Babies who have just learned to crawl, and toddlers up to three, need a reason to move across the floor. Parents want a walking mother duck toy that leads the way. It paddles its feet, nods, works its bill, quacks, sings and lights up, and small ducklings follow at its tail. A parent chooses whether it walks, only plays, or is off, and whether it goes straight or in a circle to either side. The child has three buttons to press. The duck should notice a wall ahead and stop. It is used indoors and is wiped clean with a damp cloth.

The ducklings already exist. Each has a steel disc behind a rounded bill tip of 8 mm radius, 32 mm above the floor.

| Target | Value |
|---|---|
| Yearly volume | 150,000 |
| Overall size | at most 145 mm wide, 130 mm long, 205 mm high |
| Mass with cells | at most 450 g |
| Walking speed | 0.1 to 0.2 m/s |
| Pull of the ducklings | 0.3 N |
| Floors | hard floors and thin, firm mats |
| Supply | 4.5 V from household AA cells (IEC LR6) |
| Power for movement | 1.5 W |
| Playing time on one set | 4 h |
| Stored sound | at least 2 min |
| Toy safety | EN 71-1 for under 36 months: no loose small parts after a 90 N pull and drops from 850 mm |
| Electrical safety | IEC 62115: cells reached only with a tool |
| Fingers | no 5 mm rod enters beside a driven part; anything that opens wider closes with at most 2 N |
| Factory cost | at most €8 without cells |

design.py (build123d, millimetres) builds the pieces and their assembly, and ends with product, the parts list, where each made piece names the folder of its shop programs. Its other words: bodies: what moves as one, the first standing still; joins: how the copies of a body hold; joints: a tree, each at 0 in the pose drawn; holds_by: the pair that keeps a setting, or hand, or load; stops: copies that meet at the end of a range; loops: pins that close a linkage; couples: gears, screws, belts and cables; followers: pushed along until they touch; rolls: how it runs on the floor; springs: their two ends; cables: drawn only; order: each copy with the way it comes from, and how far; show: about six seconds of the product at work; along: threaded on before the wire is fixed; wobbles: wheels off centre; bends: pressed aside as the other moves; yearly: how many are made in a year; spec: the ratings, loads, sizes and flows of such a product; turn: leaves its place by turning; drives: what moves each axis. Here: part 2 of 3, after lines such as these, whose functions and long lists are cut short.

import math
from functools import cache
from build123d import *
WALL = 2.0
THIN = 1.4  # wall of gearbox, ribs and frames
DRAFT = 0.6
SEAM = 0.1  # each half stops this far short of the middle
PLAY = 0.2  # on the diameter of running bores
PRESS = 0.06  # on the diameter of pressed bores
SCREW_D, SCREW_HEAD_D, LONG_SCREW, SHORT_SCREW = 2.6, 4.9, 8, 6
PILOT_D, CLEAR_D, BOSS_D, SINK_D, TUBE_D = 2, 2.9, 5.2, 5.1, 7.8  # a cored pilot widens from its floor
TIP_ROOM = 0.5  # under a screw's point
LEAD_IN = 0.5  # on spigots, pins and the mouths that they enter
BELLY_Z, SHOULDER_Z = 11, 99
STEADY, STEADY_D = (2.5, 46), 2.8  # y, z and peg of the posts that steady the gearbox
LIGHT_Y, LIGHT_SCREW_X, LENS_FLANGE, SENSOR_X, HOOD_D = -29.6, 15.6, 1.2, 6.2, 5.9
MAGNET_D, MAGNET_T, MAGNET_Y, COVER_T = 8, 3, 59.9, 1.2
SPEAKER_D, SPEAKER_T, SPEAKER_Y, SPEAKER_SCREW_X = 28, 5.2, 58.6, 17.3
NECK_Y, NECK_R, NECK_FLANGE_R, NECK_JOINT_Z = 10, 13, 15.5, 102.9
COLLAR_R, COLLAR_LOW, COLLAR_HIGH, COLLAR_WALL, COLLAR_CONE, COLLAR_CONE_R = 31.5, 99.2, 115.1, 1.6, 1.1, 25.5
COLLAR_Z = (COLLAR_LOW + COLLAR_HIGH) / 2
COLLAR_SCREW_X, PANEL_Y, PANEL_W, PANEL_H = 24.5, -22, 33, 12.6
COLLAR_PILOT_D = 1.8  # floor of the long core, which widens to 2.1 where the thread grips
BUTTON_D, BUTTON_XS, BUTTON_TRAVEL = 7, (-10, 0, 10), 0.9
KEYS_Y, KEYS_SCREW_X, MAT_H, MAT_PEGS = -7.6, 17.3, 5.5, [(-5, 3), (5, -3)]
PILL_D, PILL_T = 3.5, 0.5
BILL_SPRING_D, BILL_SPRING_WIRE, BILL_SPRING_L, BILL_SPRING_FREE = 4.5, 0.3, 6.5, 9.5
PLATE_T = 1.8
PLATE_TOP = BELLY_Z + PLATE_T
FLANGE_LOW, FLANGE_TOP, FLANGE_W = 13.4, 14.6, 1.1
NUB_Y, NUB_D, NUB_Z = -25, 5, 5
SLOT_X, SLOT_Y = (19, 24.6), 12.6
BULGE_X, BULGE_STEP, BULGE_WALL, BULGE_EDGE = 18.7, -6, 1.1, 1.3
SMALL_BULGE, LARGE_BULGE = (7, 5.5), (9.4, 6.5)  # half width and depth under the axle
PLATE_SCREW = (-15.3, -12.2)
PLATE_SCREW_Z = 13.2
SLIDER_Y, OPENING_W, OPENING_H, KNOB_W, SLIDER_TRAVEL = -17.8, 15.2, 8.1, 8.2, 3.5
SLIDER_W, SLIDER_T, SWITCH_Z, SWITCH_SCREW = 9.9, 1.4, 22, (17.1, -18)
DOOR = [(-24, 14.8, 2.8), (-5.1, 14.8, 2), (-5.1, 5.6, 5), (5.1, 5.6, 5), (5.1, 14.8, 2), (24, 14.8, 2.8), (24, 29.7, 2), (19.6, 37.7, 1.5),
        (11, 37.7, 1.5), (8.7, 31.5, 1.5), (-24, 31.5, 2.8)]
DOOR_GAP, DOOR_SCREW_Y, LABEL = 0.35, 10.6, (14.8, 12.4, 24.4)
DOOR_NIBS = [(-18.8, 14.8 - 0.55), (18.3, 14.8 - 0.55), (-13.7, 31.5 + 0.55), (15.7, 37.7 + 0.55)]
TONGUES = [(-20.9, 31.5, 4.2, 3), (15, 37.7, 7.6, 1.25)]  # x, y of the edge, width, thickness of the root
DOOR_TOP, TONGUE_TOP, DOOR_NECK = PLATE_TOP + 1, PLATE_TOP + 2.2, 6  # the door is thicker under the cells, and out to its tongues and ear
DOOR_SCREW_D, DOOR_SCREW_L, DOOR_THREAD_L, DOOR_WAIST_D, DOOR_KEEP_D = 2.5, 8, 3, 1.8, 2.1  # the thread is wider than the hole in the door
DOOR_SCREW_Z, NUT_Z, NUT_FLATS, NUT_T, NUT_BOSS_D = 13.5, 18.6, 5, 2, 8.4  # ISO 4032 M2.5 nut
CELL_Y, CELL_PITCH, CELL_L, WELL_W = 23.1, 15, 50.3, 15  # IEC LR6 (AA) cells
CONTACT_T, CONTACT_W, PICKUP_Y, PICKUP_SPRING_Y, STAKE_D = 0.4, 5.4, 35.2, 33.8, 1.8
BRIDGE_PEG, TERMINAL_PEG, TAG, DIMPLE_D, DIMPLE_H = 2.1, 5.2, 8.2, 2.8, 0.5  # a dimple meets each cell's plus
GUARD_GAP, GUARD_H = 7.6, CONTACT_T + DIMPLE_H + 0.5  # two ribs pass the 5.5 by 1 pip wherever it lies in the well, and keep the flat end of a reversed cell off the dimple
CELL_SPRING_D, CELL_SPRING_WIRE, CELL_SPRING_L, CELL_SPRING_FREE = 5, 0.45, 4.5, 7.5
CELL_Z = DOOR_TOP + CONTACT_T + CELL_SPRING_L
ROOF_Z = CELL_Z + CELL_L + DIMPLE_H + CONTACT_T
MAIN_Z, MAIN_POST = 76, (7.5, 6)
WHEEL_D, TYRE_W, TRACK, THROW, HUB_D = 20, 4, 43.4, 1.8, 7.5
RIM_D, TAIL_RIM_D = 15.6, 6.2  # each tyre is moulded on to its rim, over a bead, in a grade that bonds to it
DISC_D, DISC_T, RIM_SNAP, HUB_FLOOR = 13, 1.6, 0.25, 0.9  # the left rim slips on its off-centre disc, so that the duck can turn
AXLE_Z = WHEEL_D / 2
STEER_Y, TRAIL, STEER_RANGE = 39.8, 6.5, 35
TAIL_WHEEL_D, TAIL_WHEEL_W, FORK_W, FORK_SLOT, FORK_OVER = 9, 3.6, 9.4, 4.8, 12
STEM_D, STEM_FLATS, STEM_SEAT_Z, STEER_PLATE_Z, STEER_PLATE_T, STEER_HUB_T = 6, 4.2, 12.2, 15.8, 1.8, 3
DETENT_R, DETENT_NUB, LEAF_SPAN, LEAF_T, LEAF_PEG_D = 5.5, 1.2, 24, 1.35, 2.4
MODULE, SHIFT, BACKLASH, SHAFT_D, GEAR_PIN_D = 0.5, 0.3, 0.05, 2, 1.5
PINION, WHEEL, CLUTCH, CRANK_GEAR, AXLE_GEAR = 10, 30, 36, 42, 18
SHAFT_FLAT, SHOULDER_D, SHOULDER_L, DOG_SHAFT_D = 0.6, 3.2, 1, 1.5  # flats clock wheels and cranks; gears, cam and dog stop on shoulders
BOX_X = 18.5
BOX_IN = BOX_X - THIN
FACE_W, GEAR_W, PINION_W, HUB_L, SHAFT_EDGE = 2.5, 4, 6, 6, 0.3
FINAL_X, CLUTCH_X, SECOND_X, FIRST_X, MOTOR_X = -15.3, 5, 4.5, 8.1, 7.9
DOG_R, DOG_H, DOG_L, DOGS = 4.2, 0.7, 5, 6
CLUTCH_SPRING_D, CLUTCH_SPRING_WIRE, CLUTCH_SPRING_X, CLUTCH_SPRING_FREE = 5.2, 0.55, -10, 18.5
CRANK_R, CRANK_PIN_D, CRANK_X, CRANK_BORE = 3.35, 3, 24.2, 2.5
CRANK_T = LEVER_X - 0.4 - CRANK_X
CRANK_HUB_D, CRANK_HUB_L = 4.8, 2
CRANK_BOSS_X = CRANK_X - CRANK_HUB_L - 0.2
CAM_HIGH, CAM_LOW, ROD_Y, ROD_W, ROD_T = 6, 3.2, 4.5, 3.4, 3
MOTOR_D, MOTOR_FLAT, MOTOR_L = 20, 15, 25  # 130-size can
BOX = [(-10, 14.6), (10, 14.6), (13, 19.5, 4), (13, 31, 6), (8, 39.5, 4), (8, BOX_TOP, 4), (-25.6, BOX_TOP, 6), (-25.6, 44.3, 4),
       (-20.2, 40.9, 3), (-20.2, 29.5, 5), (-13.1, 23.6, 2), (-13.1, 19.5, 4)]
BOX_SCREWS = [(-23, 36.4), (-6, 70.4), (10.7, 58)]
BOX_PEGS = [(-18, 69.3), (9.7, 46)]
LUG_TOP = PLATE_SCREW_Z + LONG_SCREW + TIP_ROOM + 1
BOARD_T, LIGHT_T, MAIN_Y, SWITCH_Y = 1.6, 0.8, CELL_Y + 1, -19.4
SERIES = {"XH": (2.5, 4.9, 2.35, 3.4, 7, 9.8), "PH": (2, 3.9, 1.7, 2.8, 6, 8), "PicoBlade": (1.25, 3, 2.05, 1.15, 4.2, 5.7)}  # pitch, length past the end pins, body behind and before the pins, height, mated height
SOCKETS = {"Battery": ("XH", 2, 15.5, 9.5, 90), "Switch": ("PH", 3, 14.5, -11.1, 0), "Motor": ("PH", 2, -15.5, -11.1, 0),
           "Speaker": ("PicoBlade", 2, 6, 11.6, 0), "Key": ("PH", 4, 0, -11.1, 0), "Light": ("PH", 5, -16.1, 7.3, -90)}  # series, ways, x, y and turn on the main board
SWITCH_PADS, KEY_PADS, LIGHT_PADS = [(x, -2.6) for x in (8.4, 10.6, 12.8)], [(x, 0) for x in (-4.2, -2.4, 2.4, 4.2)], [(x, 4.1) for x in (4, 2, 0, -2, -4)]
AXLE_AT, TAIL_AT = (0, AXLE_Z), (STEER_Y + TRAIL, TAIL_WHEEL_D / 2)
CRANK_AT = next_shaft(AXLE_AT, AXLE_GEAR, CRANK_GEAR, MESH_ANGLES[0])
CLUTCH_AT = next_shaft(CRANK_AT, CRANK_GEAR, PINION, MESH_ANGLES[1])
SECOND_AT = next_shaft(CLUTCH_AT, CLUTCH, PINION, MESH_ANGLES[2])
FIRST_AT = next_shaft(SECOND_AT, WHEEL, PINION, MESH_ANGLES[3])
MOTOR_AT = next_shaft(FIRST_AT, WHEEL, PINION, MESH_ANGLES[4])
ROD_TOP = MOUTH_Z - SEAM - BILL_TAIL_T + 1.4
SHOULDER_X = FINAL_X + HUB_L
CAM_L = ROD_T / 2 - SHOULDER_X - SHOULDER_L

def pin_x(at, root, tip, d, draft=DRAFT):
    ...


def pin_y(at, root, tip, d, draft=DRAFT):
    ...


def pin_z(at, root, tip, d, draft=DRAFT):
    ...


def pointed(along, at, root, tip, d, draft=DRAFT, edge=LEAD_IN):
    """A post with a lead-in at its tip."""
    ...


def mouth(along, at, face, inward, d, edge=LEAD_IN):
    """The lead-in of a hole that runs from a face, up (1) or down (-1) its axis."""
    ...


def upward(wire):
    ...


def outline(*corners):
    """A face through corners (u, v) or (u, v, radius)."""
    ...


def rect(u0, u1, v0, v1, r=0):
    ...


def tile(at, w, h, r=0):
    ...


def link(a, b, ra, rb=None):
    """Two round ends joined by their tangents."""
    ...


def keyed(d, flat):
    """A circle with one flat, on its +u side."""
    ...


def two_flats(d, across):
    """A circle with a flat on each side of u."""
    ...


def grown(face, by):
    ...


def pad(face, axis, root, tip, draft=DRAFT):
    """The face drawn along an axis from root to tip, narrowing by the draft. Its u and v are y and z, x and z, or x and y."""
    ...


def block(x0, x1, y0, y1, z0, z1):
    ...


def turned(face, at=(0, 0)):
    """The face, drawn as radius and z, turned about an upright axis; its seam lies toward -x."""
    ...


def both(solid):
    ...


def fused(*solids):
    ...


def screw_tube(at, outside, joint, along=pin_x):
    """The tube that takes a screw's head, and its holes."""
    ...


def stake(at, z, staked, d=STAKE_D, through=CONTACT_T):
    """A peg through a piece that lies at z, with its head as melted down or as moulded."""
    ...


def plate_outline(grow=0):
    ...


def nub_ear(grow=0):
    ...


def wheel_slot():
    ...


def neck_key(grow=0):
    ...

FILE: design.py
def collar_body(inset=0):
    low, high, r = COLLAR_LOW + inset, COLLAR_HIGH - inset, COLLAR_CONE_R - inset * 0.2
    edges = [Edge.make_line((0, low - COLLAR_CONE), (r, low + COLLAR_CONE)), Edge.make_three_point_arc((r, low + COLLAR_CONE), (COLLAR_R - inset, COLLAR_Z), (r, high - COLLAR_CONE)),
             Edge.make_line((r, high - COLLAR_CONE), (0, high + COLLAR_CONE)), Edge.make_line((0, high + COLLAR_CONE), (0, low - COLLAR_CONE))]
    return turned(upward(Wire(edges)), (0, NECK_Y))


def panel_body(inset=0):
    end = (PANEL_W - PANEL_H) / 2
    return pad(link((-end, COLLAR_Z), (end, COLLAR_Z), PANEL_H / 2 - inset), "y", -10, PANEL_Y + inset, 1)


def make_collar_front():
    bosses = [(x, COLLAR_Z) for x in (-COLLAR_SCREW_X, COLLAR_SCREW_X)]
    posts = [(x, COLLAR_Z) for x in (-KEYS_SCREW_X, KEYS_SCREW_X)]
    with BuildPart() as collar:
        add(panel_body())
        fillet(collar.faces().sort_by(Axis.Y)[0].edges(), 1.2)
        add(collar_body() & block(-40, 40, -40, NECK_Y - SEAM, 90, 120))
        add([collar_body(COLLAR_WALL), panel_body(COLLAR_WALL), pin_z((0, NECK_Y), 90, 120, 2 * NECK_R + 0.4, 0)], mode=Mode.SUBTRACT)
        add([pointed(pin_y, at, -20, NECK_Y - 0.1, BOSS_D) & collar_body(COLLAR_WALL / 2) for at in bosses])
        add([pin_y(at, -20, KEYS_Y, BOSS_D - 0.2) & collar_body(COLLAR_WALL / 2) for at in posts])
        add([*(pin_y(at, NECK_Y + 1, NECK_Y - 14, COLLAR_PILOT_D) for at in bosses), *(pin_y(at, KEYS_Y + 1, KEYS_Y + BOARD_T - LONG_SCREW - TIP_ROOM, PILOT_D) for at in posts)], mode=Mode.SUBTRACT)
        add([pin_y((x, COLLAR_Z), PANEL_Y - 1, PANEL_Y + 3, BUTTON_D + 0.3, 0) for x in BUTTON_XS], mode=Mode.SUBTRACT)
    return collar.part


def make_collar_rear():
    tubes = [screw_tube((x, COLLAR_Z), 42, NECK_Y, pin_y) for x in (-COLLAR_SCREW_X, COLLAR_SCREW_X)]
    with BuildPart() as collar:
        add(collar_body() & block(-40, 40, NECK_Y + SEAM, 50, 90, 120))
        add([collar_body(COLLAR_WALL), pin_z((0, NECK_Y), 90, 120, 2 * NECK_R + 0.4, 0)], mode=Mode.SUBTRACT)
        add([tube & collar_body(COLLAR_WALL / 2) for tube, _ in tubes])
        key = pad(tile((0, NECK_JOINT_Z - 0.1), 2.0, 6.4), "y", 42, NECK_Y + NECK_R + 0.2) & collar_body(COLLAR_WALL / 2)
        add([key, pad(neck_key(), "y", NECK_Y + NECK_R + 0.5, NECK_Y + NECK_R - WALL, 0)])
        add([hole for _, holes in tubes for hole in holes], mode=Mode.SUBTRACT)
    return collar.part


def make_button():
    """The origin is the middle of the flange's front; the cap points to +z."""
    stem, r = KEYS_Y - MAT_H - PANEL_Y - COLLAR_WALL, BUTTON_D / 2
    with BuildPart() as button:
        with BuildSketch(Plane.XZ):
            add(outline((0, -stem), (1.1, -stem), (1.2, 2.2), (r - 1.2, 2.2), (r - 1.1, -1), (r + 0.7, -1), (r + 0.7, 0), (r, 0), (r - 0.05, 3.3, 0.9), (0, 3.7)))
        revolve(axis=Axis.Z)
    return button.part


def make_key_mat():
    """Three snap domes, each moulded on to a conductive pill."""
    dome = outline((0, BUTTON_TRAVEL + PILL_T), (PILL_D / 2 + 0.05, BUTTON_TRAVEL + PILL_T), (1.9, 2.6), (3.1, 1), (3.1, 0.5), (3.9, 0.5), (3.9, 1), (2.2, 3.3), (2.1, MAT_H + 0.1), (0, MAT_H + 0.1))
    with BuildPart() as mat:
        with BuildSketch():
            RectangleRounded(28.6, 8.8, 1.5)
            with Locations(*((x, 0) for x in BUTTON_XS)):
                Circle(3.1, mode=Mode.SUBTRACT)
        extrude(amount=1)
        add([turned(dome, (x, 0)) for x in BUTTON_XS])
        add([pin_z(at, 0.5, -2, 1.7, 0) for at in MAT_PEGS])
    return mat.part


# Belly plate and what it carries

def bulge_side(size, inset, top):
    half, depth = size[0] - inset, size[1] - inset
    return outline((-half - 0.1, top), (-half + 0.2, AXLE_Z - depth, depth - 0.4), (half - 0.2, AXLE_Z - depth, depth - 0.4), (half + 0.1, top))


def bulge_blend():
    """Runs the small drum out into the large one."""
    return Solid.make_loft([bulge_side(SMALL_BULGE, inset, BELLY_Z + 0.8).outer_wire().moved(Plane.YZ.offset(BULGE_STEP + x).location) for x, inset in ((-1, -0.8), (1.5, 0.1))], ruled=True)


def bulge(size, x0, x1, inset=0):
    """A drum of the axle housing, or its hollow."""
    top = BELLY_Z + (5 if inset else 1)
    drum = pad(bulge_side(size, inset, top), "x", x0 - 1, x1 + 1, 0) & pad(rect(x0 + inset, x1 - inset, -20, 20), "z", top, 0, 1)
    return drum if inset else drum.fillet(BULGE_EDGE, [e for end in drum.faces() if abs(end.normal_at().X) > 0.9 for e in end.edges() if e.center().Z < BELLY_Z])


def door_outline(grow=0):
    return grown(outline(*DOOR), grow)


def well(grow=0):
    """The upright room for three cells, widest at its mouth."""
    r = WELL_W / 2 + (ROOF_Z - PLATE_TOP) * math.tan(math.radians(DRAFT))
    return pad(link((-CELL_PITCH, CELL_Y), (CELL_PITCH, CELL_Y), r + grow), "z", PLATE_TOP - 0.3, ROOF_Z + grow * 1.1)


def tongue_notch(grow=0):
    return link((0, AXLE_Z), (0, 20), 3.6 + grow, 3.9 + grow)


def contact_outline(x0, x1):
    return rect(x0, x1, -CONTACT_W / 2, CONTACT_W / 2, 1)


def guards(x, floor, way):
    """The two ribs beside a plus contact."""
    return [pad(tile((x, CELL_Y + s * (GUARD_GAP + 1.2) / 2), 7, 1.2), "z", floor - way * 0.2, floor + way * GUARD_H) for s in (-1, 1)]


def nut_pocket():
    r = (NUT_FLATS + 0.1) / 2 / math.cos(math.pi / 6)
    return outline(*((r * math.cos(k * math.pi / 3), DOOR_SCREW_Y + r * math.sin(k * math.pi / 3)) for k in range(6)))


def nut_lip(staked):
    """The rim of the nut's pocket, rolled in over the nut or standing as moulded."""
    ear, top, thick, opening = (0, DOOR_SCREW_Y), NUT_Z + NUT_T, 0.8, 3.4
    if staked:
        return pin_z(ear, top, top + thick, NUT_BOSS_D, 0) - pin_z(ear, top - 1, top + 2, opening, 0)
    height = thick * (NUT_BOSS_D ** 2 - opening ** 2) / (NUT_BOSS_D ** 2 - nut_pocket().area * 4 / math.pi)
    return pin_z(ear, top, top + height, NUT_BOSS_D, 0) - pad(nut_pocket(), "z", top - 1, top + 2, 0)


BRIDGE_END, TERMINAL_END = CELL_PITCH / 2 + 3, TERMINAL_PEG + 1.8
TOP_BRIDGE, PLUS_TERMINAL = (Location((x, CELL_Y, ROOF_Z), (180, 0, 0)) for x in (CELL_PITCH / 2, -CELL_PITCH))  # both lie against the roof, inside the well
PICKUP = Pos(CELL_PITCH, PICKUP_Y, CELL_Z)
RELIEFS = [(CELL_PITCH, 34.5, TONGUES[1][2] + 0.6, 11, CELL_Z + 0.6), (TONGUES[0][0], TONGUES[0][1] - 2.5, TONGUES[0][2] + 0.6, 9, TONGUE_TOP + 0.5)]  # for the link contact and the tongues: x, y, width, length, top
MAIN_POSTS = [(sx * MAIN_POST[0], CELL_Y + sy * MAIN_POST[1]) for sx, sy in ((1, 1), (-1, -1), (1, -1), (-1, 1))]
SWITCH_POSTS = [(s * SWITCH_SCREW[0], SWITCH_SCREW[1]) for s in (-1, 1)]
LEAF_Y, LEAF_Z, LEAF_H, LEAF_EYE_Y = STEER_Y + DETENT_R + 0.3, FLANGE_TOP + 0.3, 2.5, -1.4
STOP_LUG, STOP_LUG_W = 6.9, 3.2


def slider_opening(grow=0):
    end = (OPENING_W - OPENING_H) / 2
    return link((-end, SLIDER_Y), (end, SLIDER_Y), OPENING_H / 2 + grow)


def make_belly_plate(staked=True):
    ear, steer, nub = (0, DOOR_SCREW_Y), (0, STEER_Y), (0, NUB_Y)
    ramp = outline((8.6, 8.3), (SLOT_Y + 0.6, BELLY_Z + 0.1), (8.6, BELLY_Z + 0.1))
    with BuildPart() as plate:
        # plate with a flange that lies inside the shells
        add([pad(plate_outline(), "z", BELLY_Z, FLANGE_LOW, 0), pad(nub_ear(), "z", BELLY_Z, FLANGE_LOW, 0), pad(plate_outline(FLANGE_W), "z", FLANGE_LOW, FLANGE_TOP, 0)])
        add(pad(plate_outline(-1.5), "z", PLATE_TOP, 16, 0), mode=Mode.SUBTRACT)
        # axle housing, front nub
        add([bulge(LARGE_BULGE, -BULGE_X, BULGE_STEP), bulge(SMALL_BULGE, BULGE_STEP - 3, BULGE_X), bulge_blend(), pad(ramp, "x", -BULGE_X + 0.3, BULGE_STEP - 0.3, 0)])
        add(turned(outline((0, NUB_Z), (NUB_D / 2 - 0.15, NUB_Z, 2.2), (NUB_D / 2, BELLY_Z + 0.5), (0, BELLY_Z + 0.5)), nub))
        add(pin_z(nub, 15, NUB_Z + 1.6, 1.8), mode=Mode.SUBTRACT)
        # frame over the door, well, bosses, ribs and posts
        frame = outline((-25.6, 13.2), (25.6, 13.2), (25.6, 31), (20.8, 39.2), (9.8, 39.2), (7.6, 33.2), (-25.6, 33.2))
        add(pad(frame, "z", 12, FLANGE_TOP - 0.2, 0) & pad(plate_outline(-0.4), "z", 11, 16, 0))
        add(well(1.3))
        add([pad(slider_opening(1.5), "z", 12, FLANGE_TOP, 0) & pad(plate_outline(-0.2), "z", 11, 16, 0), pin_z(PLATE_SCREW, 12, FLANGE_TOP, TUBE_D - 0.4),
             pin_z(steer, 12, STEM_SEAT_Z + 1.6, 13), pin_z(steer, 13, STEER_PLATE_Z - 0.35, STEM_D + 3)])
        add([pad(tile((0, SLIDER_Y + s * 5.7), 12, 1.2), "z", FLANGE_LOW if s < 0 else 12, FLANGE_TOP + SLIDER_T, 0) for s in (-1, 1)])
        add([pad(tile((x, y), w, 1.2), "z", 12, FLANGE_TOP, 0) for x, y, w in ((3, -9.3, 29), (-12.7, 9.3, 11), (12.7, 9.3, 11))])
        add([pin_z(at, FLANGE_TOP - 0.4, SWITCH_Z, BOSS_D - 0.2) for at in SWITCH_POSTS])
        add([pin_z(at, 12, FLANGE_TOP - 0.2, BOSS_D + 0.1) & pad(plate_outline(-0.4), "z", 11, 16, 0) for at in SWITCH_POSTS])
        add([pin_z(at, ROOF_Z + 1, MAIN_Z, BOSS_D - 0.2) for at in MAIN_POSTS])
        add([pad(tile((CELL_PITCH + s * TERMINAL_PEG, PICKUP_Y - 0.6), 3.4, 5), "z", 12.5, CELL_Z) for s in (-1, 1)])
        eye_at = (-LEAF_SPAN / 2, LEAF_Y + LEAF_EYE_Y)
        add([pin_z(eye_at, 12, LEAF_Z, 3.6) & pad(plate_outline(-0.1), "z", 11, 16, 0), stake(eye_at, LEAF_Z, staked, LEAF_PEG_D, LEAF_H)])
        near, back = LEAF_SPAN / 2 - 3, LEAF_Y + LEAF_T
        add([pad(outline((near, LEAF_Y - 0.6), (near + 2, LEAF_Y - 0.6), (near + 2, back + 1.05), (near, back + 1.5)), "z", FLANGE_LOW, LEAF_Z),
             pad(outline((near + 0.1, back), (near + 1.9, back), (near + 1.9, back + 1), (near + 0.1, back + 1.4)), "z", LEAF_Z, LEAF_Z + LEAF_H)])
        stop = rect(STOP_LUG_W / 2, STOP_LUG_W / 2 + 3.6, -7.4, -5, 0.3).rotate(Axis.Z, STEER_RANGE).moved(Pos(*steer))
        add([*both(pad(stop, "z", STEER_PLATE_Z - 0.6, STEER_PLATE_Z + STEER_PLATE_T, 0)), *both(pad(grown(stop, 0.5), "z", 12, STEER_PLATE_Z - 0.35))])
        trough = fused(bulge(LARGE_BULGE, -BULGE_X, BULGE_STEP, BULGE_WALL), bulge(SMALL_BULGE, BULGE_STEP - 4, BULGE_X, BULGE_WALL))
        add(trough - pin_z(ear, 0, 16, 13.8, 1), mode=Mode.SUBTRACT)
        add([pin_z(ear, 12, FLANGE_TOP - 0.4, 13.6), pin_z(ear, 12, NUT_Z, 11), pin_z(ear, NUT_Z, NUT_Z + NUT_T, NUT_BOSS_D)])
        add(pad(tongue_notch(), "x", -20, -16, 0) + pad(tongue_notch(), "x", 16, 20, 0), mode=Mode.SUBTRACT)
        # wheel slots, slider opening, screw hole, fork seat
        add([*both(wheel_slot()), *both(block(SLOT_X[1] - 1, 30, -SLOT_Y + 1, -4.8, 10, 16))], mode=Mode.SUBTRACT)
        add([pad(slider_opening(), "z", 10, 16, 0), pad(slider_opening(0.8), "z", BELLY_Z - 0.1, BELLY_Z + 0.9, 40)], mode=Mode.SUBTRACT)
        add([pin_z(PLATE_SCREW, BELLY_Z - 0.01, PLATE_SCREW_Z, SINK_D, 0), pin_z(PLATE_SCREW, 12, 16, CLEAR_D, 0),
             pin_z(steer, 10, STEM_SEAT_Z, FORK_W + 1, 0), pin_z(steer, 11, 17, STEM_D + PLAY, 0)], mode=Mode.SUBTRACT)
        # door recess with its finger scoop and nibs
        add(pad(door_outline(DOOR_GAP), "z", BELLY_Z - 0.01, PLATE_TOP, 0) - [pin_z(at, 10, 14, 1, 0) for at in DOOR_NIBS], mode=Mode.SUBTRACT)
        add(pad(link(ear, (0, 20), 5.9), "z", 1, BELLY_Z, 1), mode=Mode.SUBTRACT)
        add(pin_z((2.4, DOOR_SCREW_Y), 9, BELLY_Z + 0.8, 9.4, 20) & block(0, 9, 6.8, 14.6, 9, 13), mode=Mode.SUBTRACT)
        # inside of the well, seats of contacts, nut and tongues, pilots
        ribs = [pad(tile((sx * CELL_PITCH / 2, CELL_Y + sy * 6.3), 2.2, 5.2), "z", ROOF_Z, 30) for sx in (-1, 1) for sy in (-1, 1)]
        add(well() - ribs, mode=Mode.SUBTRACT)
        add([*(pin_z(at, ROOF_Z + 0.2, ROOF_Z - 2, 3.8) for at in MAIN_POSTS), *guards(-CELL_PITCH, ROOF_Z, -1), *guards(CELL_PITCH, ROOF_Z, -1)])
        add([pad(tile((x, y), w, h), "z", PLATE_TOP, top) for x, y, w, h, top in RELIEFS], mode=Mode.SUBTRACT)
        add([pin_z(ear, 12, NUT_Z - THIN, 7.4, 6), pad(tile((0, 14), DOOR_NECK + 0.9, 4), "z", 12, NUT_Z - THIN), pin_z(ear, 12, NUT_Z + 1, CLEAR_D, 0),
             pad(nut_pocket(), "z", NUT_Z, NUT_Z + NUT_T + 1, 0)], mode=Mode.SUBTRACT)
        add(nut_lip(staked))
        add(pin_z((TAG, 0), 0.1, -2, 3.2, 0).moved(PLUS_TERMINAL), mode=Mode.SUBTRACT)  # the plus lead is soldered through this window
        add([*(pin_z(at, SWITCH_Z + 1, SWITCH_Z + BOARD_T - LONG_SCREW - TIP_ROOM, PILOT_D) for at in SWITCH_POSTS), *(pin_z(at, MAIN_Z + 1, MAIN_Z + BOARD_T - LONG_SCREW - TIP_ROOM, PILOT_D) for at in MAIN_POSTS)], mode=Mode.SUBTRACT)
        for place, reach in ((TOP_BRIDGE, BRIDGE_PEG), (PLUS_TERMINAL, TERMINAL_PEG), (PICKUP, TERMINAL_PEG)):
            add([stake((s * reach, 0), 0, staked).moved(place) for s in (-1, 1)])
    return plate.part


DOOR_BRIDGE, DOOR_LINK = Pos(-CELL_PITCH / 2, CELL_Y, DOOR_TOP), Location((CELL_PITCH, CELL_Y, DOOR_TOP), (0, 0, 90))


def make_battery_door(staked=True):
    ear = (0, DOOR_SCREW_Y)
    with BuildPart() as door:
        with BuildSketch(Plane.XY.offset(BELLY_Z)):
            add(door_outline())
        extrude(amount=PLATE_T)
        with BuildSketch(Plane.XY.offset(BELLY_Z)):
            with Locations((0, LABEL[2])):
                RectangleRounded(*LABEL[:2], 1.7)
        extrude(amount=0.35, mode=Mode.SUBTRACT)
        # thick field under the cells with a strap to each tongue, and the ear with its two ribs
        field = [link((-CELL_PITCH, CELL_Y), (CELL_PITCH, CELL_Y), WELL_W / 2 + 0.1), rect(-DOOR_NECK / 2, DOOR_NECK / 2, DOOR_SCREW_Y + 1, CELL_Y),
                 *(rect(x - w / 2 + 0.05, x + w / 2 - 0.05, CELL_Y + 2, y - 0.8) for x, y, w, _ in TONGUES)]
        add([pad(face, "z", PLATE_TOP, DOOR_TOP, 0) for face in field])
        rib = outline((DOOR_SCREW_Y + 1.5, DOOR_TOP), (CELL_Y - GUARD_GAP / 2 - 0.6, DOOR_TOP), (CELL_Y - GUARD_GAP / 2 - 0.6, DOOR_TOP + GUARD_H), (CELL_Y - WELL_W / 2, DOOR_TOP + GUARD_H),
                      (CELL_Y - WELL_W / 2 - 1, NUT_Z - THIN - 0.6), (DOOR_SCREW_Y + 1.5, NUT_Z - THIN - 0.6))
        add([pin_z(ear, PLATE_TOP, NUT_Z - THIN, 6.4, 6), *both(pad(rib, "x", DOOR_NECK / 2 - THIN, DOOR_NECK / 2, 0))])
        # the screw is turned through the narrow hole once; undone, its thread lies in the chamber above it
        add([pin_z(ear, BELLY_Z - 1, DOOR_SCREW_Z, 5.4, 4), pin_z(ear, 12, NUT_Z, DOOR_KEEP_D, 0), pin_z(ear, NUT_Z, DOOR_SCREW_Z + THIN + 0.2, CLEAR_D + 0.1)], mode=Mode.SUBTRACT)
        for x, y, w, reach in TONGUES:
            add(pad(rect(x - w / 2, x + w / 2, y - reach, y + 1), "z", PLATE_TOP, PLATE_TOP + 0.15, 0) & pad(door_outline(), "z", BELLY_Z, DOOR_TOP, 0))
            add(pad(outline((y - reach, PLATE_TOP + 0.15), (y + 1.5, PLATE_TOP + 0.15), (y + 1.5, TONGUE_TOP - 0.7), (y + 0.4, TONGUE_TOP), (y - reach, TONGUE_TOP)), "x", x - w / 2, x + w / 2, 0))
        # guards of the middle cell's plus, and the pole signs that IEC 62115 asks for
        signs = [*(tile((x, CELL_Y), 0.7, 3) for x in (-CELL_PITCH - 5.4, 6, CELL_PITCH + 5.4)), tile((6, CELL_Y), 3, 0.7)]
        add([*guards(0, DOOR_TOP, 1), *(pad(sign, "z", DOOR_TOP, DOOR_TOP + 0.3, 0) for sign in signs)])
        for place, reach in ((DOOR_BRIDGE, BRIDGE_PEG), (DOOR_LINK, TERMINAL_PEG)):
            add([stake((s * reach, 0), 0, staked).moved(place) for s in (-1, 1)])
    return door.part


CONTACTS = {"bridge": (-BRIDGE_END, BRIDGE_END, [(s * BRIDGE_PEG, STAKE_D + 0.1) for s in (-1, 1)], [CELL_PITCH / 2]),
            "terminal": (-TERMINAL_END, TAG + 1.6, [(-TERMINAL_PEG, STAKE_D + 0.1), (TERMINAL_PEG, STAKE_D + 0.1), (TAG, 1.2)], [0]),
            "link": (-TERMINAL_END, PICKUP_SPRING_Y - CELL_Y + CELL_SPRING_D / 2, [(s * TERMINAL_PEG, STAKE_D + 0.1) for s in (-1, 1)], [])}  # ends, holes and dimples


def contact(kind):
    x0, x1, holes, dimples = CONTACTS[kind]
    with BuildPart() as strip:
        with BuildSketch():
            add(contact_outline(x0, x1))
            for x, d in holes:
                with Locations((x, 0)):
                    Circle(d / 2, mode=Mode.SUBTRACT)
        extrude(amount=CONTACT_T)
        for x in dimples:
            add(pin_z((x, 0), CONTACT_T, CONTACT_T + DIMPLE_H, DIMPLE_D, 45))
            add(pin_z((x, 0), 0, DIMPLE_H, DIMPLE_D, 45), mode=Mode.SUBTRACT)
    return strip.part


def make_bridge_contact():
    return contact("bridge")


def make_terminal_contact():
    return contact("terminal")


def make_link_contact():
    return contact("link")


def coil(d, wire, length):
    with BuildPart() as spring:
        with BuildSketch():
            Circle(d / 2)
            Circle(d / 2 - wire, mode=Mode.SUBTRACT)
        extrude(amount=length)
    return spring.part


def make_cell_spring():
    return coil(CELL_SPRING_D, CELL_SPRING_WIRE, CELL_SPRING_L)


def make_clutch_spring():
    return coil(CLUTCH_SPRING_D, CLUTCH_SPRING_WIRE, CLUTCH_X - CLUTCH_SPRING_X)


def make_bill_spring():
    return coil(BILL_SPRING_D, BILL_SPRING_WIRE, BILL_SPRING_L)


def make_slider():
    """The origin is the middle of the plate's underside."""
    drop, r = FLANGE_TOP - BELLY_Z + 1.2, OPENING_H / 2 - 0.15
    with BuildPart() as slider:
        with BuildSketch():
            SlotOverall(OPENING_W + 2 * SLIDER_TRAVEL - 0.8, SLIDER_W)
        extrude(amount=SLIDER_T)
        knob = pad(link((r - KNOB_W / 2, 0), (KNOB_W / 2 - r, 0), r), "z", 0, -drop)
        add(knob.fillet(2.2, knob.faces().sort_by(Axis.Z)[0].edges()))
        add([pad(outline((x - 0.6, -drop - 0.1), (x + 0.6, -drop - 0.1), (x + 0.15, -drop + 0.9), (x - 0.15, -drop + 0.9)), "y", -5, 5, 0) for x in (-2, 0, 2)], mode=Mode.SUBTRACT)
        add([pin_z((x, 0), -1, 0.4, 3.2, 0) for x in (-OPENING_W / 2, OPENING_W / 2)], mode=Mode.SUBTRACT)
        add(pad(tile((0, 0), 2.1, 4.6), "z", SLIDER_T + 0.1, -2.6), mode=Mode.SUBTRACT)  # takes the switch's lever
    return slider.part


def make_tail_fork():
    """The origin lies on the steering axis, at the floor."""
    half, top, low, rear = FORK_W / 2, BELLY_Z - 0.3, 2.2, TRAIL + 3.4
    with BuildPart() as fork:
        body = pad(outline((-half, -half, half - 0.1), (half, -half, half - 0.1), (half, rear, 0.5), (-half, rear, 0.5)), "z", top, low)
        add(body.fillet(0.4, body.faces().sort_by(Axis.Z)[0].edges()))
        cheek = link((TRAIL, TAIL_WHEEL_D / 2 + 0.4), (TRAIL, 14), 2.4, 2.6)
        add(pad(cheek, "x", -7, 7, 0) & pad(rect(-FORK_OVER / 2 - 0.05, FORK_OVER / 2 + 0.05, TRAIL - 2.7, TRAIL + 2.7, 0.8), "z", top, 0))
        add(pad(rect(-FORK_SLOT / 2, FORK_SLOT / 2, TRAIL - 5.2, 14, 0.6), "z", 1, TAIL_WHEEL_D + 0.5), mode=Mode.SUBTRACT)
        add(pad(outline((-0.1, 1), (2, 1), (2, low + 2.2), (-0.1, low - 0.1)), "x", -1.6, 1.6, 0), mode=Mode.SUBTRACT)
        add(pad(keyed(6, -0.55).rotate(Axis.Z, 90), "z", 1, TAIL_WHEEL_D + 0.5), mode=Mode.SUBTRACT)
        add(pin_x((TRAIL, TAIL_WHEEL_D / 2), -7, 7, SHAFT_D - PRESS, 0), mode=Mode.SUBTRACT)
        # thrust disc and keyed stem
        add([pin_z((0, 0), top, STEM_SEAT_Z, FORK_W - 0.3, 0), pin_z((0, 0), STEM_SEAT_Z, STEER_PLATE_Z, STEM_D - 0.05),
             pad(two_flats(STEM_D - 0.05, STEM_FLATS), "z", STEER_PLATE_Z, STEER_PLATE_Z + STEER_PLATE_T, 0)])
        add(pin_z((0, 0), 19, STEER_PLATE_Z + STEER_HUB_T - LONG_SCREW - TIP_ROOM, PILOT_D), mode=Mode.SUBTRACT)
    return fork.part


def make_tail_wheel():
    r, w, hub = TAIL_RIM_D / 2, TAIL_WHEEL_W / 2, FORK_SLOT / 2 - 0.25
    bore = (SHAFT_D + PLAY) / 2
    with BuildPart() as wheel:
        with BuildSketch(Plane.XZ):
            add(outline((bore, -hub), (2.1, -hub), (2.3, -w), (r - 0.15, -w), (r + 0.2, 0), (r - 0.15, w), (2.3, w), (2.1, hub), (bore, hub)))
        revolve(axis=Axis.Z)
    return wheel.part


def make_tail_tyre():
    r, w, out = TAIL_RIM_D / 2, TAIL_WHEEL_W / 2, TAIL_WHEEL_D / 2
    with BuildPart() as tyre:
        with BuildSketch(Plane.XZ):
            add(outline((r - 0.15, -w), (out, -w, 1.5), (out, w, 1.5), (r - 0.15, w), (r + 0.2, 0)))
        revolve(axis=Axis.Z)
    return tyre.part

def make_steering_plate():
    with BuildPart() as plate:
        with BuildSketch():
            Circle(DETENT_R - 0.8)
            add(upward(Wire([Edge.make_circle(DETENT_R, start_angle=25, end_angle=155), *Wire.make_polygon([Vector(DETENT_R, 0).rotate(Axis.Z, 155), (0, 0), Vector(DETENT_R, 0).rotate(Axis.Z, 25)], close=False).edges()])))
            add(rect(-STOP_LUG_W / 2, STOP_LUG_W / 2, -STOP_LUG, 0, 0.5))
            with PolarLocations(DETENT_R + DETENT_NUB - 0.5, 3, 90 - STEER_RANGE, 2 * STEER_RANGE, endpoint=True):
                Circle(DETENT_NUB + 0.1, mode=Mode.SUBTRACT)
        extrude(amount=STEER_PLATE_T)
        add(pin_z((0, 0), STEER_PLATE_T, STEER_HUB_T, STEM_D + 2.4))
        add([pad(two_flats(STEM_D + 0.15, STEM_FLATS + 0.15), "z", 0, STEER_PLATE_T, 0), pin_z((0, 0), 0, STEER_HUB_T, CLEAR_D, 0)], mode=Mode.SUBTRACT)
    return plate.part


def make_detent_leaf():
    """Holds 18 mN m, three times what the tail tyre can turn the fork with."""
    with BuildPart() as leaf:
        with BuildSketch():
            add(rect(-LEAF_SPAN / 2, LEAF_SPAN / 2, 0, LEAF_T, 0.2))
            with Locations((-LEAF_SPAN / 2, LEAF_EYE_Y)):
                Circle(LEAF_PEG_D / 2 + 1.2)
                Circle((LEAF_PEG_D + 0.1) / 2, mode=Mode.SUBTRACT)
            add(keyed(2 * DETENT_NUB, 0.3).rotate(Axis.Z, 90).moved(Pos(0, DETENT_NUB - 1.05)))
        extrude(amount=LEAF_H)
    return leaf.part


# Wheels; a hub's origin lies on the axle, and its rim is thrown toward +x; the slip rim and the tyres are drawn about their own middle

RIM_W, HUB_NOSE = TYRE_W / 2 - 0.1, BOX_X + 0.2 - TRACK / 2


def tyre_seat():
    return [(RIM_D / 2, -RIM_W), (RIM_D / 2 + 0.4, 0), (RIM_D / 2, RIM_W)]


def hub_with(section):
    """A disc of that section, thrown off a boss whose blind bore has a flat."""
    with BuildPart() as hub:
        add(turned(section, (THROW, 0)))
        add([pin_z((0, 0), 0, HUB_NOSE + 0.45, HUB_D), pin_z((0, 0), 0, HUB_NOSE, HUB_D - 3), pin_z((0, 0), 0, RIM_W, HUB_D - 3)])
        add(flat_bore(HUB_NOSE, RIM_W - HUB_FLOOR, PRESS / 2), mode=Mode.SUBTRACT)
    return hub.part


def make_wheel_hub():
    r, web = DISC_D / 2, DISC_T / 2
    return hub_with(outline((0, -web), (r - 0.2, -web), (r - 0.1, -RIM_W), *tyre_seat(), (r - 0.1, RIM_W), (r - 0.2, web), (0, web)))


def make_disc_hub():
    r, web = DISC_D / 2, DISC_T / 2
    return hub_with(outline((0, -web), (r, -web), (r, web - 0.3), (r - 0.3, web), (0, web)))


def make_slip_rim():
    """Snaps over the disc. The duck's weight makes it drive with 0.2 N, and it slips in a turn, which the tail tyre forces with twice the moment."""
    r, web = DISC_D / 2 + 0.07, DISC_T / 2 + 0.1
    catch = DISC_D / 2 - RIM_SNAP
    with BuildPart() as rim:
        with BuildSketch(Plane.XZ):
            add(outline(*tyre_seat(), (r - 1, RIM_W), (r - 1, web), (r, web), (r, 0.1 - web), (catch, -web - 0.1), (catch, -web - 0.3), (r + 0.1, -RIM_W)))
        revolve(axis=Axis.Z)
    return rim.part


def make_tyre():
    r, w, out = RIM_D / 2, TYRE_W / 2, WHEEL_D / 2
    with BuildPart() as tyre:
        with BuildSketch(Plane.XZ):
            add(outline((r, -w), (out, -w, 1.5), (out, w, 1.5), (r, w), *reversed(tyre_seat())))
        revolve(axis=Axis.Z)
    return tyre.part


def make_slip_tyre():
    return make_tyre()


# Gear train; each piece's axis is z, which points to the duck's left, or to its right for the bill cam and the right crank

def toothed(count, shift):
    """An involute outline, 20 degrees, with a tooth on +x."""
    angle = math.radians(20)
    pitch = MODULE * count / 2
    base, tip, root = pitch * math.cos(angle), pitch + MODULE * (0.9 + shift), pitch - MODULE * (1.25 - shift)
    involute = lambda a: math.tan(a) - a
    width = MODULE * (math.pi / 2 + 2 * shift * math.tan(angle)) - BACKLASH
    half = lambda r: width / (2 * pitch) + involute(angle) - involute(math.acos(min(base / r, 1)))
    start, edges = max(base, root), []
    for k in range(count):
        at = lambda r, side, tooth=k: Vector(r, 0).rotate(Axis.Z, 360 * tooth / count + side * math.degrees(half(r)))
        for side in (-1, 1):
            edges.append(Edge.make_three_point_arc(at(start, side), at(0.6 * start + 0.4 * tip, side), at(tip, side)))
            if root < base:
                edges.append(Edge.make_line(at(root, side), at(start, side)))
        edges += [Edge.make_line(at(tip, -1), at(tip, 1)), Edge.make_line(at(root, 1), at(root, -1, k + 1))]
    return upward(Wire(edges))


def bore(z0, z1, d=SHAFT_D - PRESS):
    """A bore with a lead-in at each end."""
    r = d / 2
    return turned(outline((0, z0 - 0.1), (r + 0.35, z0 - 0.1), (r, z0 + 0.3), (r, z1 - 0.3), (r + 0.35, z1 + 0.1), (0, z1 + 0.1)))


def flat_bore(z0, floor, press=PRESS):
    """A blind bore with a flat toward +x: the floor stops the shaft's end, and the flat clocks it."""
    return pad(keyed(SHAFT_D - press, SHAFT_FLAT), "z", z0 - 0.1, floor, 0).fuse(mouth(pin_z, (0, 0), z0, 1, SHAFT_D - press, 0.3))


def make_motor_pinion():
    with BuildPart() as gear:
        extrude(toothed(PINION, SHIFT), amount=GEAR_W)
        add(bore(0, GEAR_W), mode=Mode.SUBTRACT)
    return gear.part


def make_reduction_gear():
    with BuildPart() as gear:
        extrude(toothed(PINION, SHIFT), amount=PINION_W)
        extrude(toothed(WHEEL, -SHIFT).moved(Pos(0, 0, PINION_W)), amount=FACE_W)
        add(pin_z((0, 0), PINION_W + FACE_W, PINION_W + FACE_W + 0.3, 3.8, 0))
        add(bore(0, PINION_W + FACE_W + 0.3, GEAR_PIN_D + 0.15), mode=Mode.SUBTRACT)
    return gear.part


def dogs(z, grow=0):
    """Six ridges with 45 degree flanks, which ride out of their grooves at 22 mN m greased and 27 dry."""
    ridge = pad(outline((-DOG_H - 0.3, z - 0.1), (DOG_H + 0.3, z - 0.1), (0.2 - grow, z + DOG_H + grow), (grow - 0.2, z + DOG_H + grow)), "x", 2.2 - grow, DOG_R + 3 * grow, 0)
    return [ridge.rotate(Axis.Z, 360 * k / DOGS) for k in range(DOGS)]


def make_clutch_wheel():
    with BuildPart() as gear:
        extrude(toothed(CLUTCH, -SHIFT), amount=FACE_W)
        add([pin_z((0, 0), 0, -2, CLUTCH_SPRING_D - 1.3), *dogs(FACE_W)])
        add(bore(-2, FACE_W, SHAFT_D + 0.15), mode=Mode.SUBTRACT)
    return gear.part


def make_clutch_dog():
    with BuildPart() as dog:
        add([pin_z((0, 0), 0, 2.2, 2 * DOG_R, 0), pin_z((0, 0), 2.2, DOG_L, 4.4)])
        add(dogs(0, 0.1), mode=Mode.SUBTRACT)
        add([pin_z((0, 0), -1, DOG_L + 1, DOG_SHAFT_D - PRESS, 0), mouth(pin_z, (0, 0), 0, 1, DOG_SHAFT_D - PRESS, 0.1)], mode=Mode.SUBTRACT)
    return dog.part


def make_clutch_pinion():
    seat = CLUTCH_SPRING_X - FINAL_X
    with BuildPart() as gear:
        extrude(toothed(PINION, SHIFT), amount=seat - 1)
        add([pin_z((0, 0), seat - 1, seat, 6.6, 0), pin_z((0, 0), seat, seat + 2, CLUTCH_SPRING_D - 1.3)])
        add(bore(0, seat + 2), mode=Mode.SUBTRACT)
    return gear.part


def make_crank_gear():
    with BuildPart() as gear:
        extrude(toothed(CRANK_GEAR, -SHIFT).moved(Pos(0, 0, 0.5)), amount=3)
        add([pin_z((0, 0), 3.5, 2.8, 16.5, 20), pin_z((0, 0), 0.5, 1.2, 16.5, 20)], mode=Mode.SUBTRACT)
        add([pin_z((0, 0), 2, 0, 5), pin_z((0, 0), 2, HUB_L, 5)])
        add(bore(0, HUB_L), mode=Mode.SUBTRACT)
    return gear.part


def make_axle_gear():
    with BuildPart() as gear:
        extrude(toothed(AXLE_GEAR, SHIFT), amount=GEAR_W)
        add(pin_z((0, 0), GEAR_W, HUB_L, 4.8))
        add(bore(0, HUB_L), mode=Mode.SUBTRACT)
    return gear.part


def make_bill_cam():
    with BuildPart() as cam:
        with BuildSketch():
            Ellipse(CAM_HIGH, CAM_LOW)
        extrude(amount=3)
        add(pin_z((0, 0), 3, CAM_L, 4.8))
        add(bore(0, CAM_L), mode=Mode.SUBTRACT)
    return cam.part


def make_crank():
    face = CRANK_T
    with BuildPart() as crank:
        add(pin_z((0, 0), 0, face, 2 * CRANK_R + 3.6))
        add(turned(outline((0, face), (CRANK_PIN_D / 2, face), (CRANK_PIN_D / 2, face + 2.6), (0.5, face + 4), (0, face + 4)), (CRANK_R, 0)))
        add(pin_z((0, 0), 0, -CRANK_HUB_L, CRANK_HUB_D))
        add([flat_bore(-CRANK_HUB_L, CRANK_BORE), pin_z((0, 0), -CRANK_HUB_L, 0, SHAFT_D - PRESS, 0)], mode=Mode.SUBTRACT)
    return crank.part


def make_bill_rod():
    """Drawn flat: x is the duck's y, y its height."""
    foot, front, rear = CRANK_AT[1] + CAM_LOW, ROD_Y - ROD_W / 2, ROD_Y + ROD_W / 2
    with BuildPart() as rod:
        with BuildSketch():
            add(outline((-3.8, foot, 0.5), (rear, foot, 0.5), (rear, ROD_TOP, ROD_W / 2 - 0.05), (front, ROD_TOP, ROD_W / 2 - 0.05), (front, foot + 5, 1), (-3.8, foot + 2, 0.5)))
        extrude(amount=ROD_T / 2, both=True)
    return rod.part


SHAFT_HALF = {"axle": TRACK / 2 + RIM_W - HUB_FLOOR, "crank": CRANK_X + CRANK_BORE, "clutch": BOX_X + 0.5, "tail": FORK_OVER / 2}
SHAFT_SHOULDERS = {"axle": SHOULDER_X, "crank": SHOULDER_X, "clutch": CLUTCH_SPRING_X + 2}
SHAFT_FLATS = {"axle": (BOX_X + 0.1, (1, 1)), "crank": (CRANK_X - 0.1, (-1, 1))}  # where they begin, and their side at the right and the left end


def shaft_profile(kind):
    """Radius and z, from end to end."""
    half, r, edge = SHAFT_HALF[kind], SHAFT_D / 2, SHAFT_EDGE
    points = [(0, -half), (r - edge, -half), (r, edge - half)]
    if z := SHAFT_SHOULDERS.get(kind):
        points += [(r, z), (SHOULDER_D / 2, z), (SHOULDER_D / 2, z + SHOULDER_L), (r, z + SHOULDER_L)]
    if kind == "clutch":
        points += [(r, CLUTCH_X + FACE_W), (r := DOG_SHAFT_D / 2, CLUTCH_X + FACE_W)]
    return [*points, (r, half - edge), (r - edge, half), (0, half)]


def shaft_flats(kind):
    """For each flat: its side, and the two corners of the box that is ground away."""
    start, sides = SHAFT_FLATS.get(kind, (0, ()))
    return [(side, *zip(sorted((side * SHAFT_FLAT, side * SHAFT_D)), (-SHAFT_D, SHAFT_D), sorted((end * start, end * (SHAFT_HALF[kind] + 1))))) for end, side in zip((-1, 1), sides)]


def shaft(kind):
    with BuildPart() as rod:
        with BuildSketch(Plane.XZ):
            add(outline(*shaft_profile(kind)))
        revolve(axis=Axis.Z)
        for _, low, high in shaft_flats(kind):
            add(block(low[0], high[0], low[1], high[1], low[2], high[2]), mode=Mode.SUBTRACT)
    return rod.part


def make_axle():
    return shaft("axle")


def make_crank_shaft():
    return shaft("crank")


def make_clutch_shaft():
    return shaft("clutch")


def make_tail_pin():
    return shaft("tail")


def box_outline(grow=0):
    return grown(outline(*BOX), grow)


def nut_notch():
    return pad(rect(6, 14, 10, NUT_Z + 3.7), "x", -0.01, 6, 3)


@cache
def gearbox_half():
    """What both halves share, drawn on the left."""
    my, mz = MOTOR_AT
    with BuildPart() as half:
        add(pad(box_outline(), "x", 0, BOX_X))
        add(pad(box_outline(-THIN), "x", -0.01, BOX_IN), mode=Mode.SUBTRACT)
        add(pad(rect(-8.4, 8.4, 10, 18), "x", -0.01, BOX_IN), mode=Mode.SUBTRACT)
        add(pad(tongue_notch(-0.1), "x", BOX_IN, BOX_X, 0))
        # shelf that guides the bill rod, rib under the motor
        add([pad(rect(1.5, 8, 38.4, 39.9), "x", BOX_IN + 0.1, 0), pad(rect(-24.8, my + 1.5, mz - MOTOR_D / 2 - 1.45, mz - MOTOR_D / 2 - 0.05), "x", BOX_IN + 0.1, 2)])
        add(pad(tile((0, ROD_Y), ROD_T + 0.3, ROD_W + 0.3), "z", 37, 70, 0), mode=Mode.SUBTRACT)
        add(nut_notch(), mode=Mode.SUBTRACT)
        steady = link((STEADY[0], STEADY[1] - 0.2), (STEADY[0], STEADY[1] + 0.2), (STEADY_D + PLAY) / 2)  # a slot, so that the saddle takes the load
        add([pad(steady, "x", 20, 16, 0), pad(grown(steady, LEAD_IN + 0.1), "x", BOX_X + 0.1, BOX_X - LEAD_IN - 0.1, 45)], mode=Mode.SUBTRACT)
        add([pin_x(at, BOX_IN + 0.1, -FINAL_X + 0.2, 5) for at in (AXLE_AT, CRANK_AT)])
        add([pin_x(CLUTCH_AT, BOX_X - 0.1, BOX_X + 1, 5), pin_x(CRANK_AT, BOX_X - 0.1, CRANK_BOSS_X, CRANK_HUB_D)])
        add([pin_x(AXLE_AT, 21, 14, SHAFT_D + 0.15, 0), pin_x(CRANK_AT, 14, CRANK_X - CRANK_HUB_L, SHAFT_D + 0.13)], mode=Mode.SUBTRACT)
    return half.part


def box_ear(at, d, root, tip):
    """A boss outside the gearbox's wall, tied to it."""
    inner = min((edge.closest_points(Vertex(*at, 0))[0] for edge in box_outline(-1.1).edges()), key=lambda p: math.dist((p.X, p.Y), at))
    way = Vector(inner.X - at[0], inner.Y - at[1])
    side = way.normalized().rotate(Axis.Z, 90) * (d / 2)
    centre = Vector(*at)
    wire = Wire([Edge.make_three_point_arc(centre + side, centre - way.normalized() * (d / 2), centre - side),
                 *Wire.make_polygon([centre - side, centre - side + way, centre + side + way, centre + side], close=False).edges()])
    return pad(upward(wire), "x", root, tip)


def make_gearbox_left():
    my, mz = MOTOR_AT
    with BuildPart() as box:
        add(gearbox_half())
        add([box_ear(at, BOSS_D, 0, WALL) for at in BOX_SCREWS] + [box_ear(at, 4.2, 0, 2.6) for at in BOX_PEGS])
        add([pin_x(at, -1, 3, CLEAR_D, 0) for at in BOX_SCREWS] + [pin_x(at, -1, 3, 1.9, 0) for at in BOX_PEGS], mode=Mode.SUBTRACT)
        add([pin_x(CLUTCH_AT, BOX_IN + 0.1, CLUTCH_X + FACE_W + 5.2, 4.6), pin_x(SECOND_AT, BOX_IN + 0.1, SECOND_X + PINION_W + FACE_W + 0.5, 3.5), pin_x(FIRST_AT, BOX_X - 0.1, BOX_X + 2.4, 4.2)])
        add(pad(rect(my - 5.6, my - 4.2, mz - 10.6, mz + 10.6), "x", BOX_IN + 0.1, MOTOR_X + 0.25))  # the motor's face bears on this rib
        add(pad(rect(-24.8, my - MOTOR_FLAT / 2 + 0.07, mz - 1, mz + 1), "x", BOX_IN + 0.1, 3))  # and its flat on this one, which sets the pinion's mesh
        add([pad(tile((SWITCH_Y + SWITCH_PADS[0][1] + s * 1.3, 49), 1.4, 3), "x", BOX_X - 0.1, 24.2) for s in (-1, 1)])  # keeps the switch lead from wheel and crank
        add([pin_x(CLUTCH_AT, 21, 11, DOG_SHAFT_D + 0.15, 0), pin_x(SECOND_AT, 12, SECOND_X + 12, GEAR_PIN_D + 0.12, 0), pin_x(FIRST_AT, 16, FIRST_X + 12, GEAR_PIN_D + 0.12, 0),
             pin_x(MOTOR_AT, 20, 16, 7, 0)], mode=Mode.SUBTRACT)
    return box.part


def make_gearbox_right():
    my, mz = MOTOR_AT
    with BuildPart() as box:
        add(gearbox_half().mirror(Plane.YZ))
        add([box_ear(at, BOSS_D, 0, -7.5) for at in BOX_SCREWS] + [box_ear(at, 4.2, 0, -2) for at in BOX_PEGS])
        add([pin_x(at, -0.5, 2.4, 1.8, 0) for at in BOX_PEGS])
        add([pin_x(at, 1, -8, PILOT_D) for at in BOX_SCREWS], mode=Mode.SUBTRACT)
        add([pin_x(CLUTCH_AT, -BOX_IN - 0.1, FINAL_X - 0.2, 4), *(pin_x(at, -BOX_IN - 0.1, x - 0.2, 3.5) for at, x in ((SECOND_AT, SECOND_X), (FIRST_AT, FIRST_X)))])
        add(pad(rect(my + MOTOR_FLAT / 2 + 0.02, FIRST_AT[0], mz - 0.75, mz + 0.75), "x", -BOX_IN - 0.1, -1))  # holds the motor's flat
        add([pin_x(CLUTCH_AT, -21, -14, SHAFT_D + 0.15, 0), *(pin_x(at, x, x - 4.7, GEAR_PIN_D + 0.05, 0) for at, x in ((SECOND_AT, SECOND_X), (FIRST_AT, FIRST_X)))], mode=Mode.SUBTRACT)
        add([pin_x(MOTOR_AT, -20, -16, 10.15, 0), pad(tile(MOTOR_AT, 3.4, 17.4, 0.8), "x", -20, -16.9, 0)], mode=Mode.SUBTRACT)
        # lug for the screw from the belly
        sx, sy = PLATE_SCREW
        lug = outline((-BOX_X + 0.3, sy - 2.6, 0.5), (sx + 2.6, sy - 2.7, 2.6), (sx + 2.6, sy + 2.6), (-BOX_X + 0.3, sy + 2.5))
        add(pad(lug, "z", LUG_TOP, FLANGE_TOP) - pin_x(CRANK_AT, 0, -BOX_IN, MODULE * CRANK_GEAR + 1.4, 0))
        add(pointed(pin_z, PLATE_SCREW, 13, PLATE_SCREW_Z + LONG_SCREW + TIP_ROOM, PILOT_D), mode=Mode.SUBTRACT)
    return box.part


# Boards: length, width, thickness, corner radius, and holes as x, y, diameter

BOARDS = {"main": (40, 30, BOARD_T, 2, [(x, y - MAIN_Y, 2.8) for x, y in MAIN_POSTS[:2]]),
          "switch": (40.4, 8, BOARD_T, 2.5, [(x, y - SWITCH_Y, 2.8) for x, y in SWITCH_POSTS]),
          "button": (40.6, 8.4, BOARD_T, 3, [(-KEYS_SCREW_X, 0, 2.8), (KEYS_SCREW_X, 0, 2.8), *((x, y, 1.5) for x, y in MAT_PEGS)]),
          "light": (38, 17, LIGHT_T, 2, [(-LIGHT_SCREW_X, 0, 2.8), (LIGHT_SCREW_X, 0, 2.8)])}


def board(kind):
    length, width, thickness, corner, holes = BOARDS[kind]
    with BuildPart() as sheet:
        with BuildSketch():
            RectangleRounded(length, width, corner)
            for x, y, d in holes:
                with Locations((x, y)):
                    Circle(d / 2, mode=Mode.SUBTRACT)
        extrude(amount=thickness)
    return sheet.part


def make_main_board():
    return board("main")


def make_switch_board():
    return board("switch")


def make_button_board():
    return board("button")


def make_light_board():
    return board("light")


# Bought parts

def screw(d, length, head_d, head_h, point):
    with BuildPart() as part:
        with BuildSketch(Plane.XZ):
            add(outline((0, -length), (0.25 if point > 1 else d / 2 - point, -length), (d / 2, point - length), (d / 2, 0), (head_d / 2, 0), (head_d / 2, head_h * 0.55), (head_d / 3.1, head_h), (0, head_h)))
        revolve(axis=Axis.Z)
        with BuildSketch(Plane.XY.offset(head_h)):
            Rectangle(2.6, 0.6)
            Rectangle(0.6, 2.6)
        extrude(amount=-1.2, mode=Mode.SUBTRACT)
    return part.part


def make_long_screw():
    return screw(SCREW_D, LONG_SCREW, SCREW_HEAD_D, 2.16, 2.08)


def make_short_screw():
    return screw(SCREW_D, SHORT_SCREW, SCREW_HEAD_D, 2.16, 2.08)


def make_door_screw():
    """Captive: only its end is threaded, beyond a thin waist."""
    waist = DOOR_THREAD_L - DOOR_SCREW_L
    with BuildPart() as part:
        add(screw(DOOR_SCREW_D, DOOR_SCREW_L, 5, 2.1, 0.3))
        add(turned(rect(DOOR_WAIST_D / 2, DOOR_SCREW_D, waist, 0)), mode=Mode.SUBTRACT)
    return part.part


def make_door_nut():
    with BuildPart() as nut:
        with BuildSketch():
            RegularPolygon(NUT_FLATS / 2, 6, major_radius=False)
            Circle(DOOR_SCREW_D / 2, mode=Mode.SUBTRACT)
        extrude(amount=NUT_T)
    return nut.part


def dowel(d, length, edge):
    with BuildPart() as part:
        Cylinder(d / 2, length, align=(Align.CENTER, Align.CENTER, Align.MIN))
        chamfer(part.edges().filter_by(GeomType.CIRCLE), edge)
    return part.part


def make_gear_pin():
    return dowel(GEAR_PIN_D, 16, 0.15)


def make_magnet():
    return dowel(MAGNET_D, MAGNET_T, 0.2)


def make_key_pill():
    with BuildPart() as pill:
        Cylinder(PILL_D / 2, PILL_T, align=(Align.CENTER, Align.CENTER, Align.MIN))
    return pill.part


def make_cell():
    with BuildPart() as cell:
        with BuildSketch(Plane.XZ):
            add(outline((0, 0), (6.75, 0), (7.15, 0.5), (7.15, 48.6), (6.75, 49.1), (2.55, 49.1), (2.55, CELL_L), (0, CELL_L)))
        revolve(axis=Axis.Z)
    return cell.part


TERMINAL_Y, TERMINAL_L = 7.2, 3.5


def make_motor():
    with BuildPart() as motor:
        with BuildSketch():
            Circle(MOTOR_D / 2)
            Rectangle(MOTOR_FLAT, MOTOR_D + 1, mode=Mode.INTERSECT)
        extrude(amount=-MOTOR_L)
        add([pin_z((0, 0), 0, 1.6, 6, 0), pin_z((0, 0), -MOTOR_L, -MOTOR_L - 2, 10, 0)])
        add([pad(tile((0, s * TERMINAL_Y), 2, 0.4), "z", -MOTOR_L, -MOTOR_L - TERMINAL_L, 0) for s in (-1, 1)])
        add(pin_z((0, 0), 2, -MOTOR_L - 0.5, SHAFT_D + 0.06, 0), mode=Mode.SUBTRACT)
    return motor.part


def make_motor_shaft():
    with BuildPart() as part:
        add(pin_z((0, 0), -MOTOR_L - 0.4, 9.5, SHAFT_D, 0))
        chamfer(part.edges().filter_by(GeomType.CIRCLE), 0.2)
    return part.part


def make_motor_capacitor():
    """A ceramic disc whose legs lie on the ends of the motor's tags."""
    with BuildPart() as part:
        add(pin_z((0, 0), -1.2, 0.8, 4.5, 0))
        fillet(part.edges().filter_by(GeomType.CIRCLE), 0.7)
        add(pin_y((0, -0.25), -TERMINAL_Y - 0.6, TERMINAL_Y + 0.6, 0.5, 0))
    return part.part


def make_speaker():
    with BuildPart() as speaker:
        with BuildSketch(Plane.XZ):
            r = SPEAKER_D / 2
            add(outline((0, 0.6), (4, 1.3), (r - 1.6, 0.5), (r - 1.6, 0), (r, 0), (r, 2.2), (8.5, 2.8), (7.5, 2.8), (7.5, SPEAKER_T), (0, SPEAKER_T)))
        revolve(axis=Axis.Z)
        add([pad(tile((x, 11), 2.4, 2), "z", 2, 3.2, 0) for x in (-3, 3)])
    return speaker.part


SWITCH_H = SWITCH_Z - FLANGE_TOP - SLIDER_T - 0.35


def make_slide_switch():
    """Hangs under its board; the origin is the middle of its seat."""
    with BuildPart() as body:
        Box(17, 6.6, SWITCH_H, align=(Align.CENTER, Align.CENTER, Align.MAX))
        add([block(-SLIDER_TRAVEL - 1, SLIDER_TRAVEL + 1, -1.05, 1.05, -SWITCH_H - 1, -SWITCH_H + 1), block(-SLIDER_TRAVEL - 3.1, SLIDER_TRAVEL + 3.1, -2.05, 2.05, -SWITCH_H + 0.5, -2)], mode=Mode.SUBTRACT)
    return body.part


def make_switch_lever():
    with BuildPart() as lever:
        add([block(-1, 1, -1, 1, -SWITCH_H - 3.5, -3), block(-3, 3, -2, 2, -SWITCH_H + 0.55, -2.05)])
    return lever.part


def connector_outline(name, inset=0):
    """The origin is the middle of the row of pins; the rib on one side keys the plug."""
    series, ways = SOCKETS[name][:2]
    pitch, past, behind, before, _, _ = SERIES[series]
    half = (pitch * (ways - 1) + past) / 2 - inset
    if not inset:
        return rect(-half, half, -before, behind)
    return outline((-half, inset - before), (half, inset - before), (half, behind - inset), (0.6, behind - inset), (0.6, behind), (-0.6, behind), (-0.6, behind - inset), (-half, behind - inset))


def make_socket(name):
    height = SERIES[SOCKETS[name][0]][4]
    with BuildPart() as socket:
        extrude(connector_outline(name), amount=height)
        extrude(connector_outline(name, 0.5).moved(Pos(0, 0, 1.5)), amount=height, mode=Mode.SUBTRACT)
    return socket.part


def make_plug(name):
    height, mated = SERIES[SOCKETS[name][0]][4:]
    with BuildPart() as plug:
        extrude(connector_outline(name, 0.48).moved(Pos(0, 0, 1.5)), amount=mated - 1.5)
        extrude(connector_outline(name).moved(Pos(0, 0, mated - 0.8)), amount=0.8)
    return plug.part


def socket_place(name):
    _, _, x, y, turn = SOCKETS[name]
    return Location((x, MAIN_Y + y, MAIN_Z + BOARD_T), (0, 0, turn))


def on_shaft(at, x, turn=0):
    """A piece's z along the duck's x, on a shaft."""
    return Plane.YZ.location * Location((*at, x), (0, 0, turn))


def from_right(at, x, turn=0):
    """The same, turned end for end."""
    return on_shaft(at, x, turn) * Rot(180, 0, 0)


def forward(x, y, z):
    return Pos(x, y, z) * Rot(90, 0, 0)


def rearward(x, y, z):
    return Pos(x, y, z) * Rot(-90, 0, 0)


def meshed(turn, teeth_a, teeth_b, angle):
    """The turn at which gear b meshes with gear a."""
    return angle + 180 - 180 / teeth_b - (turn - angle) * teeth_a / teeth_b
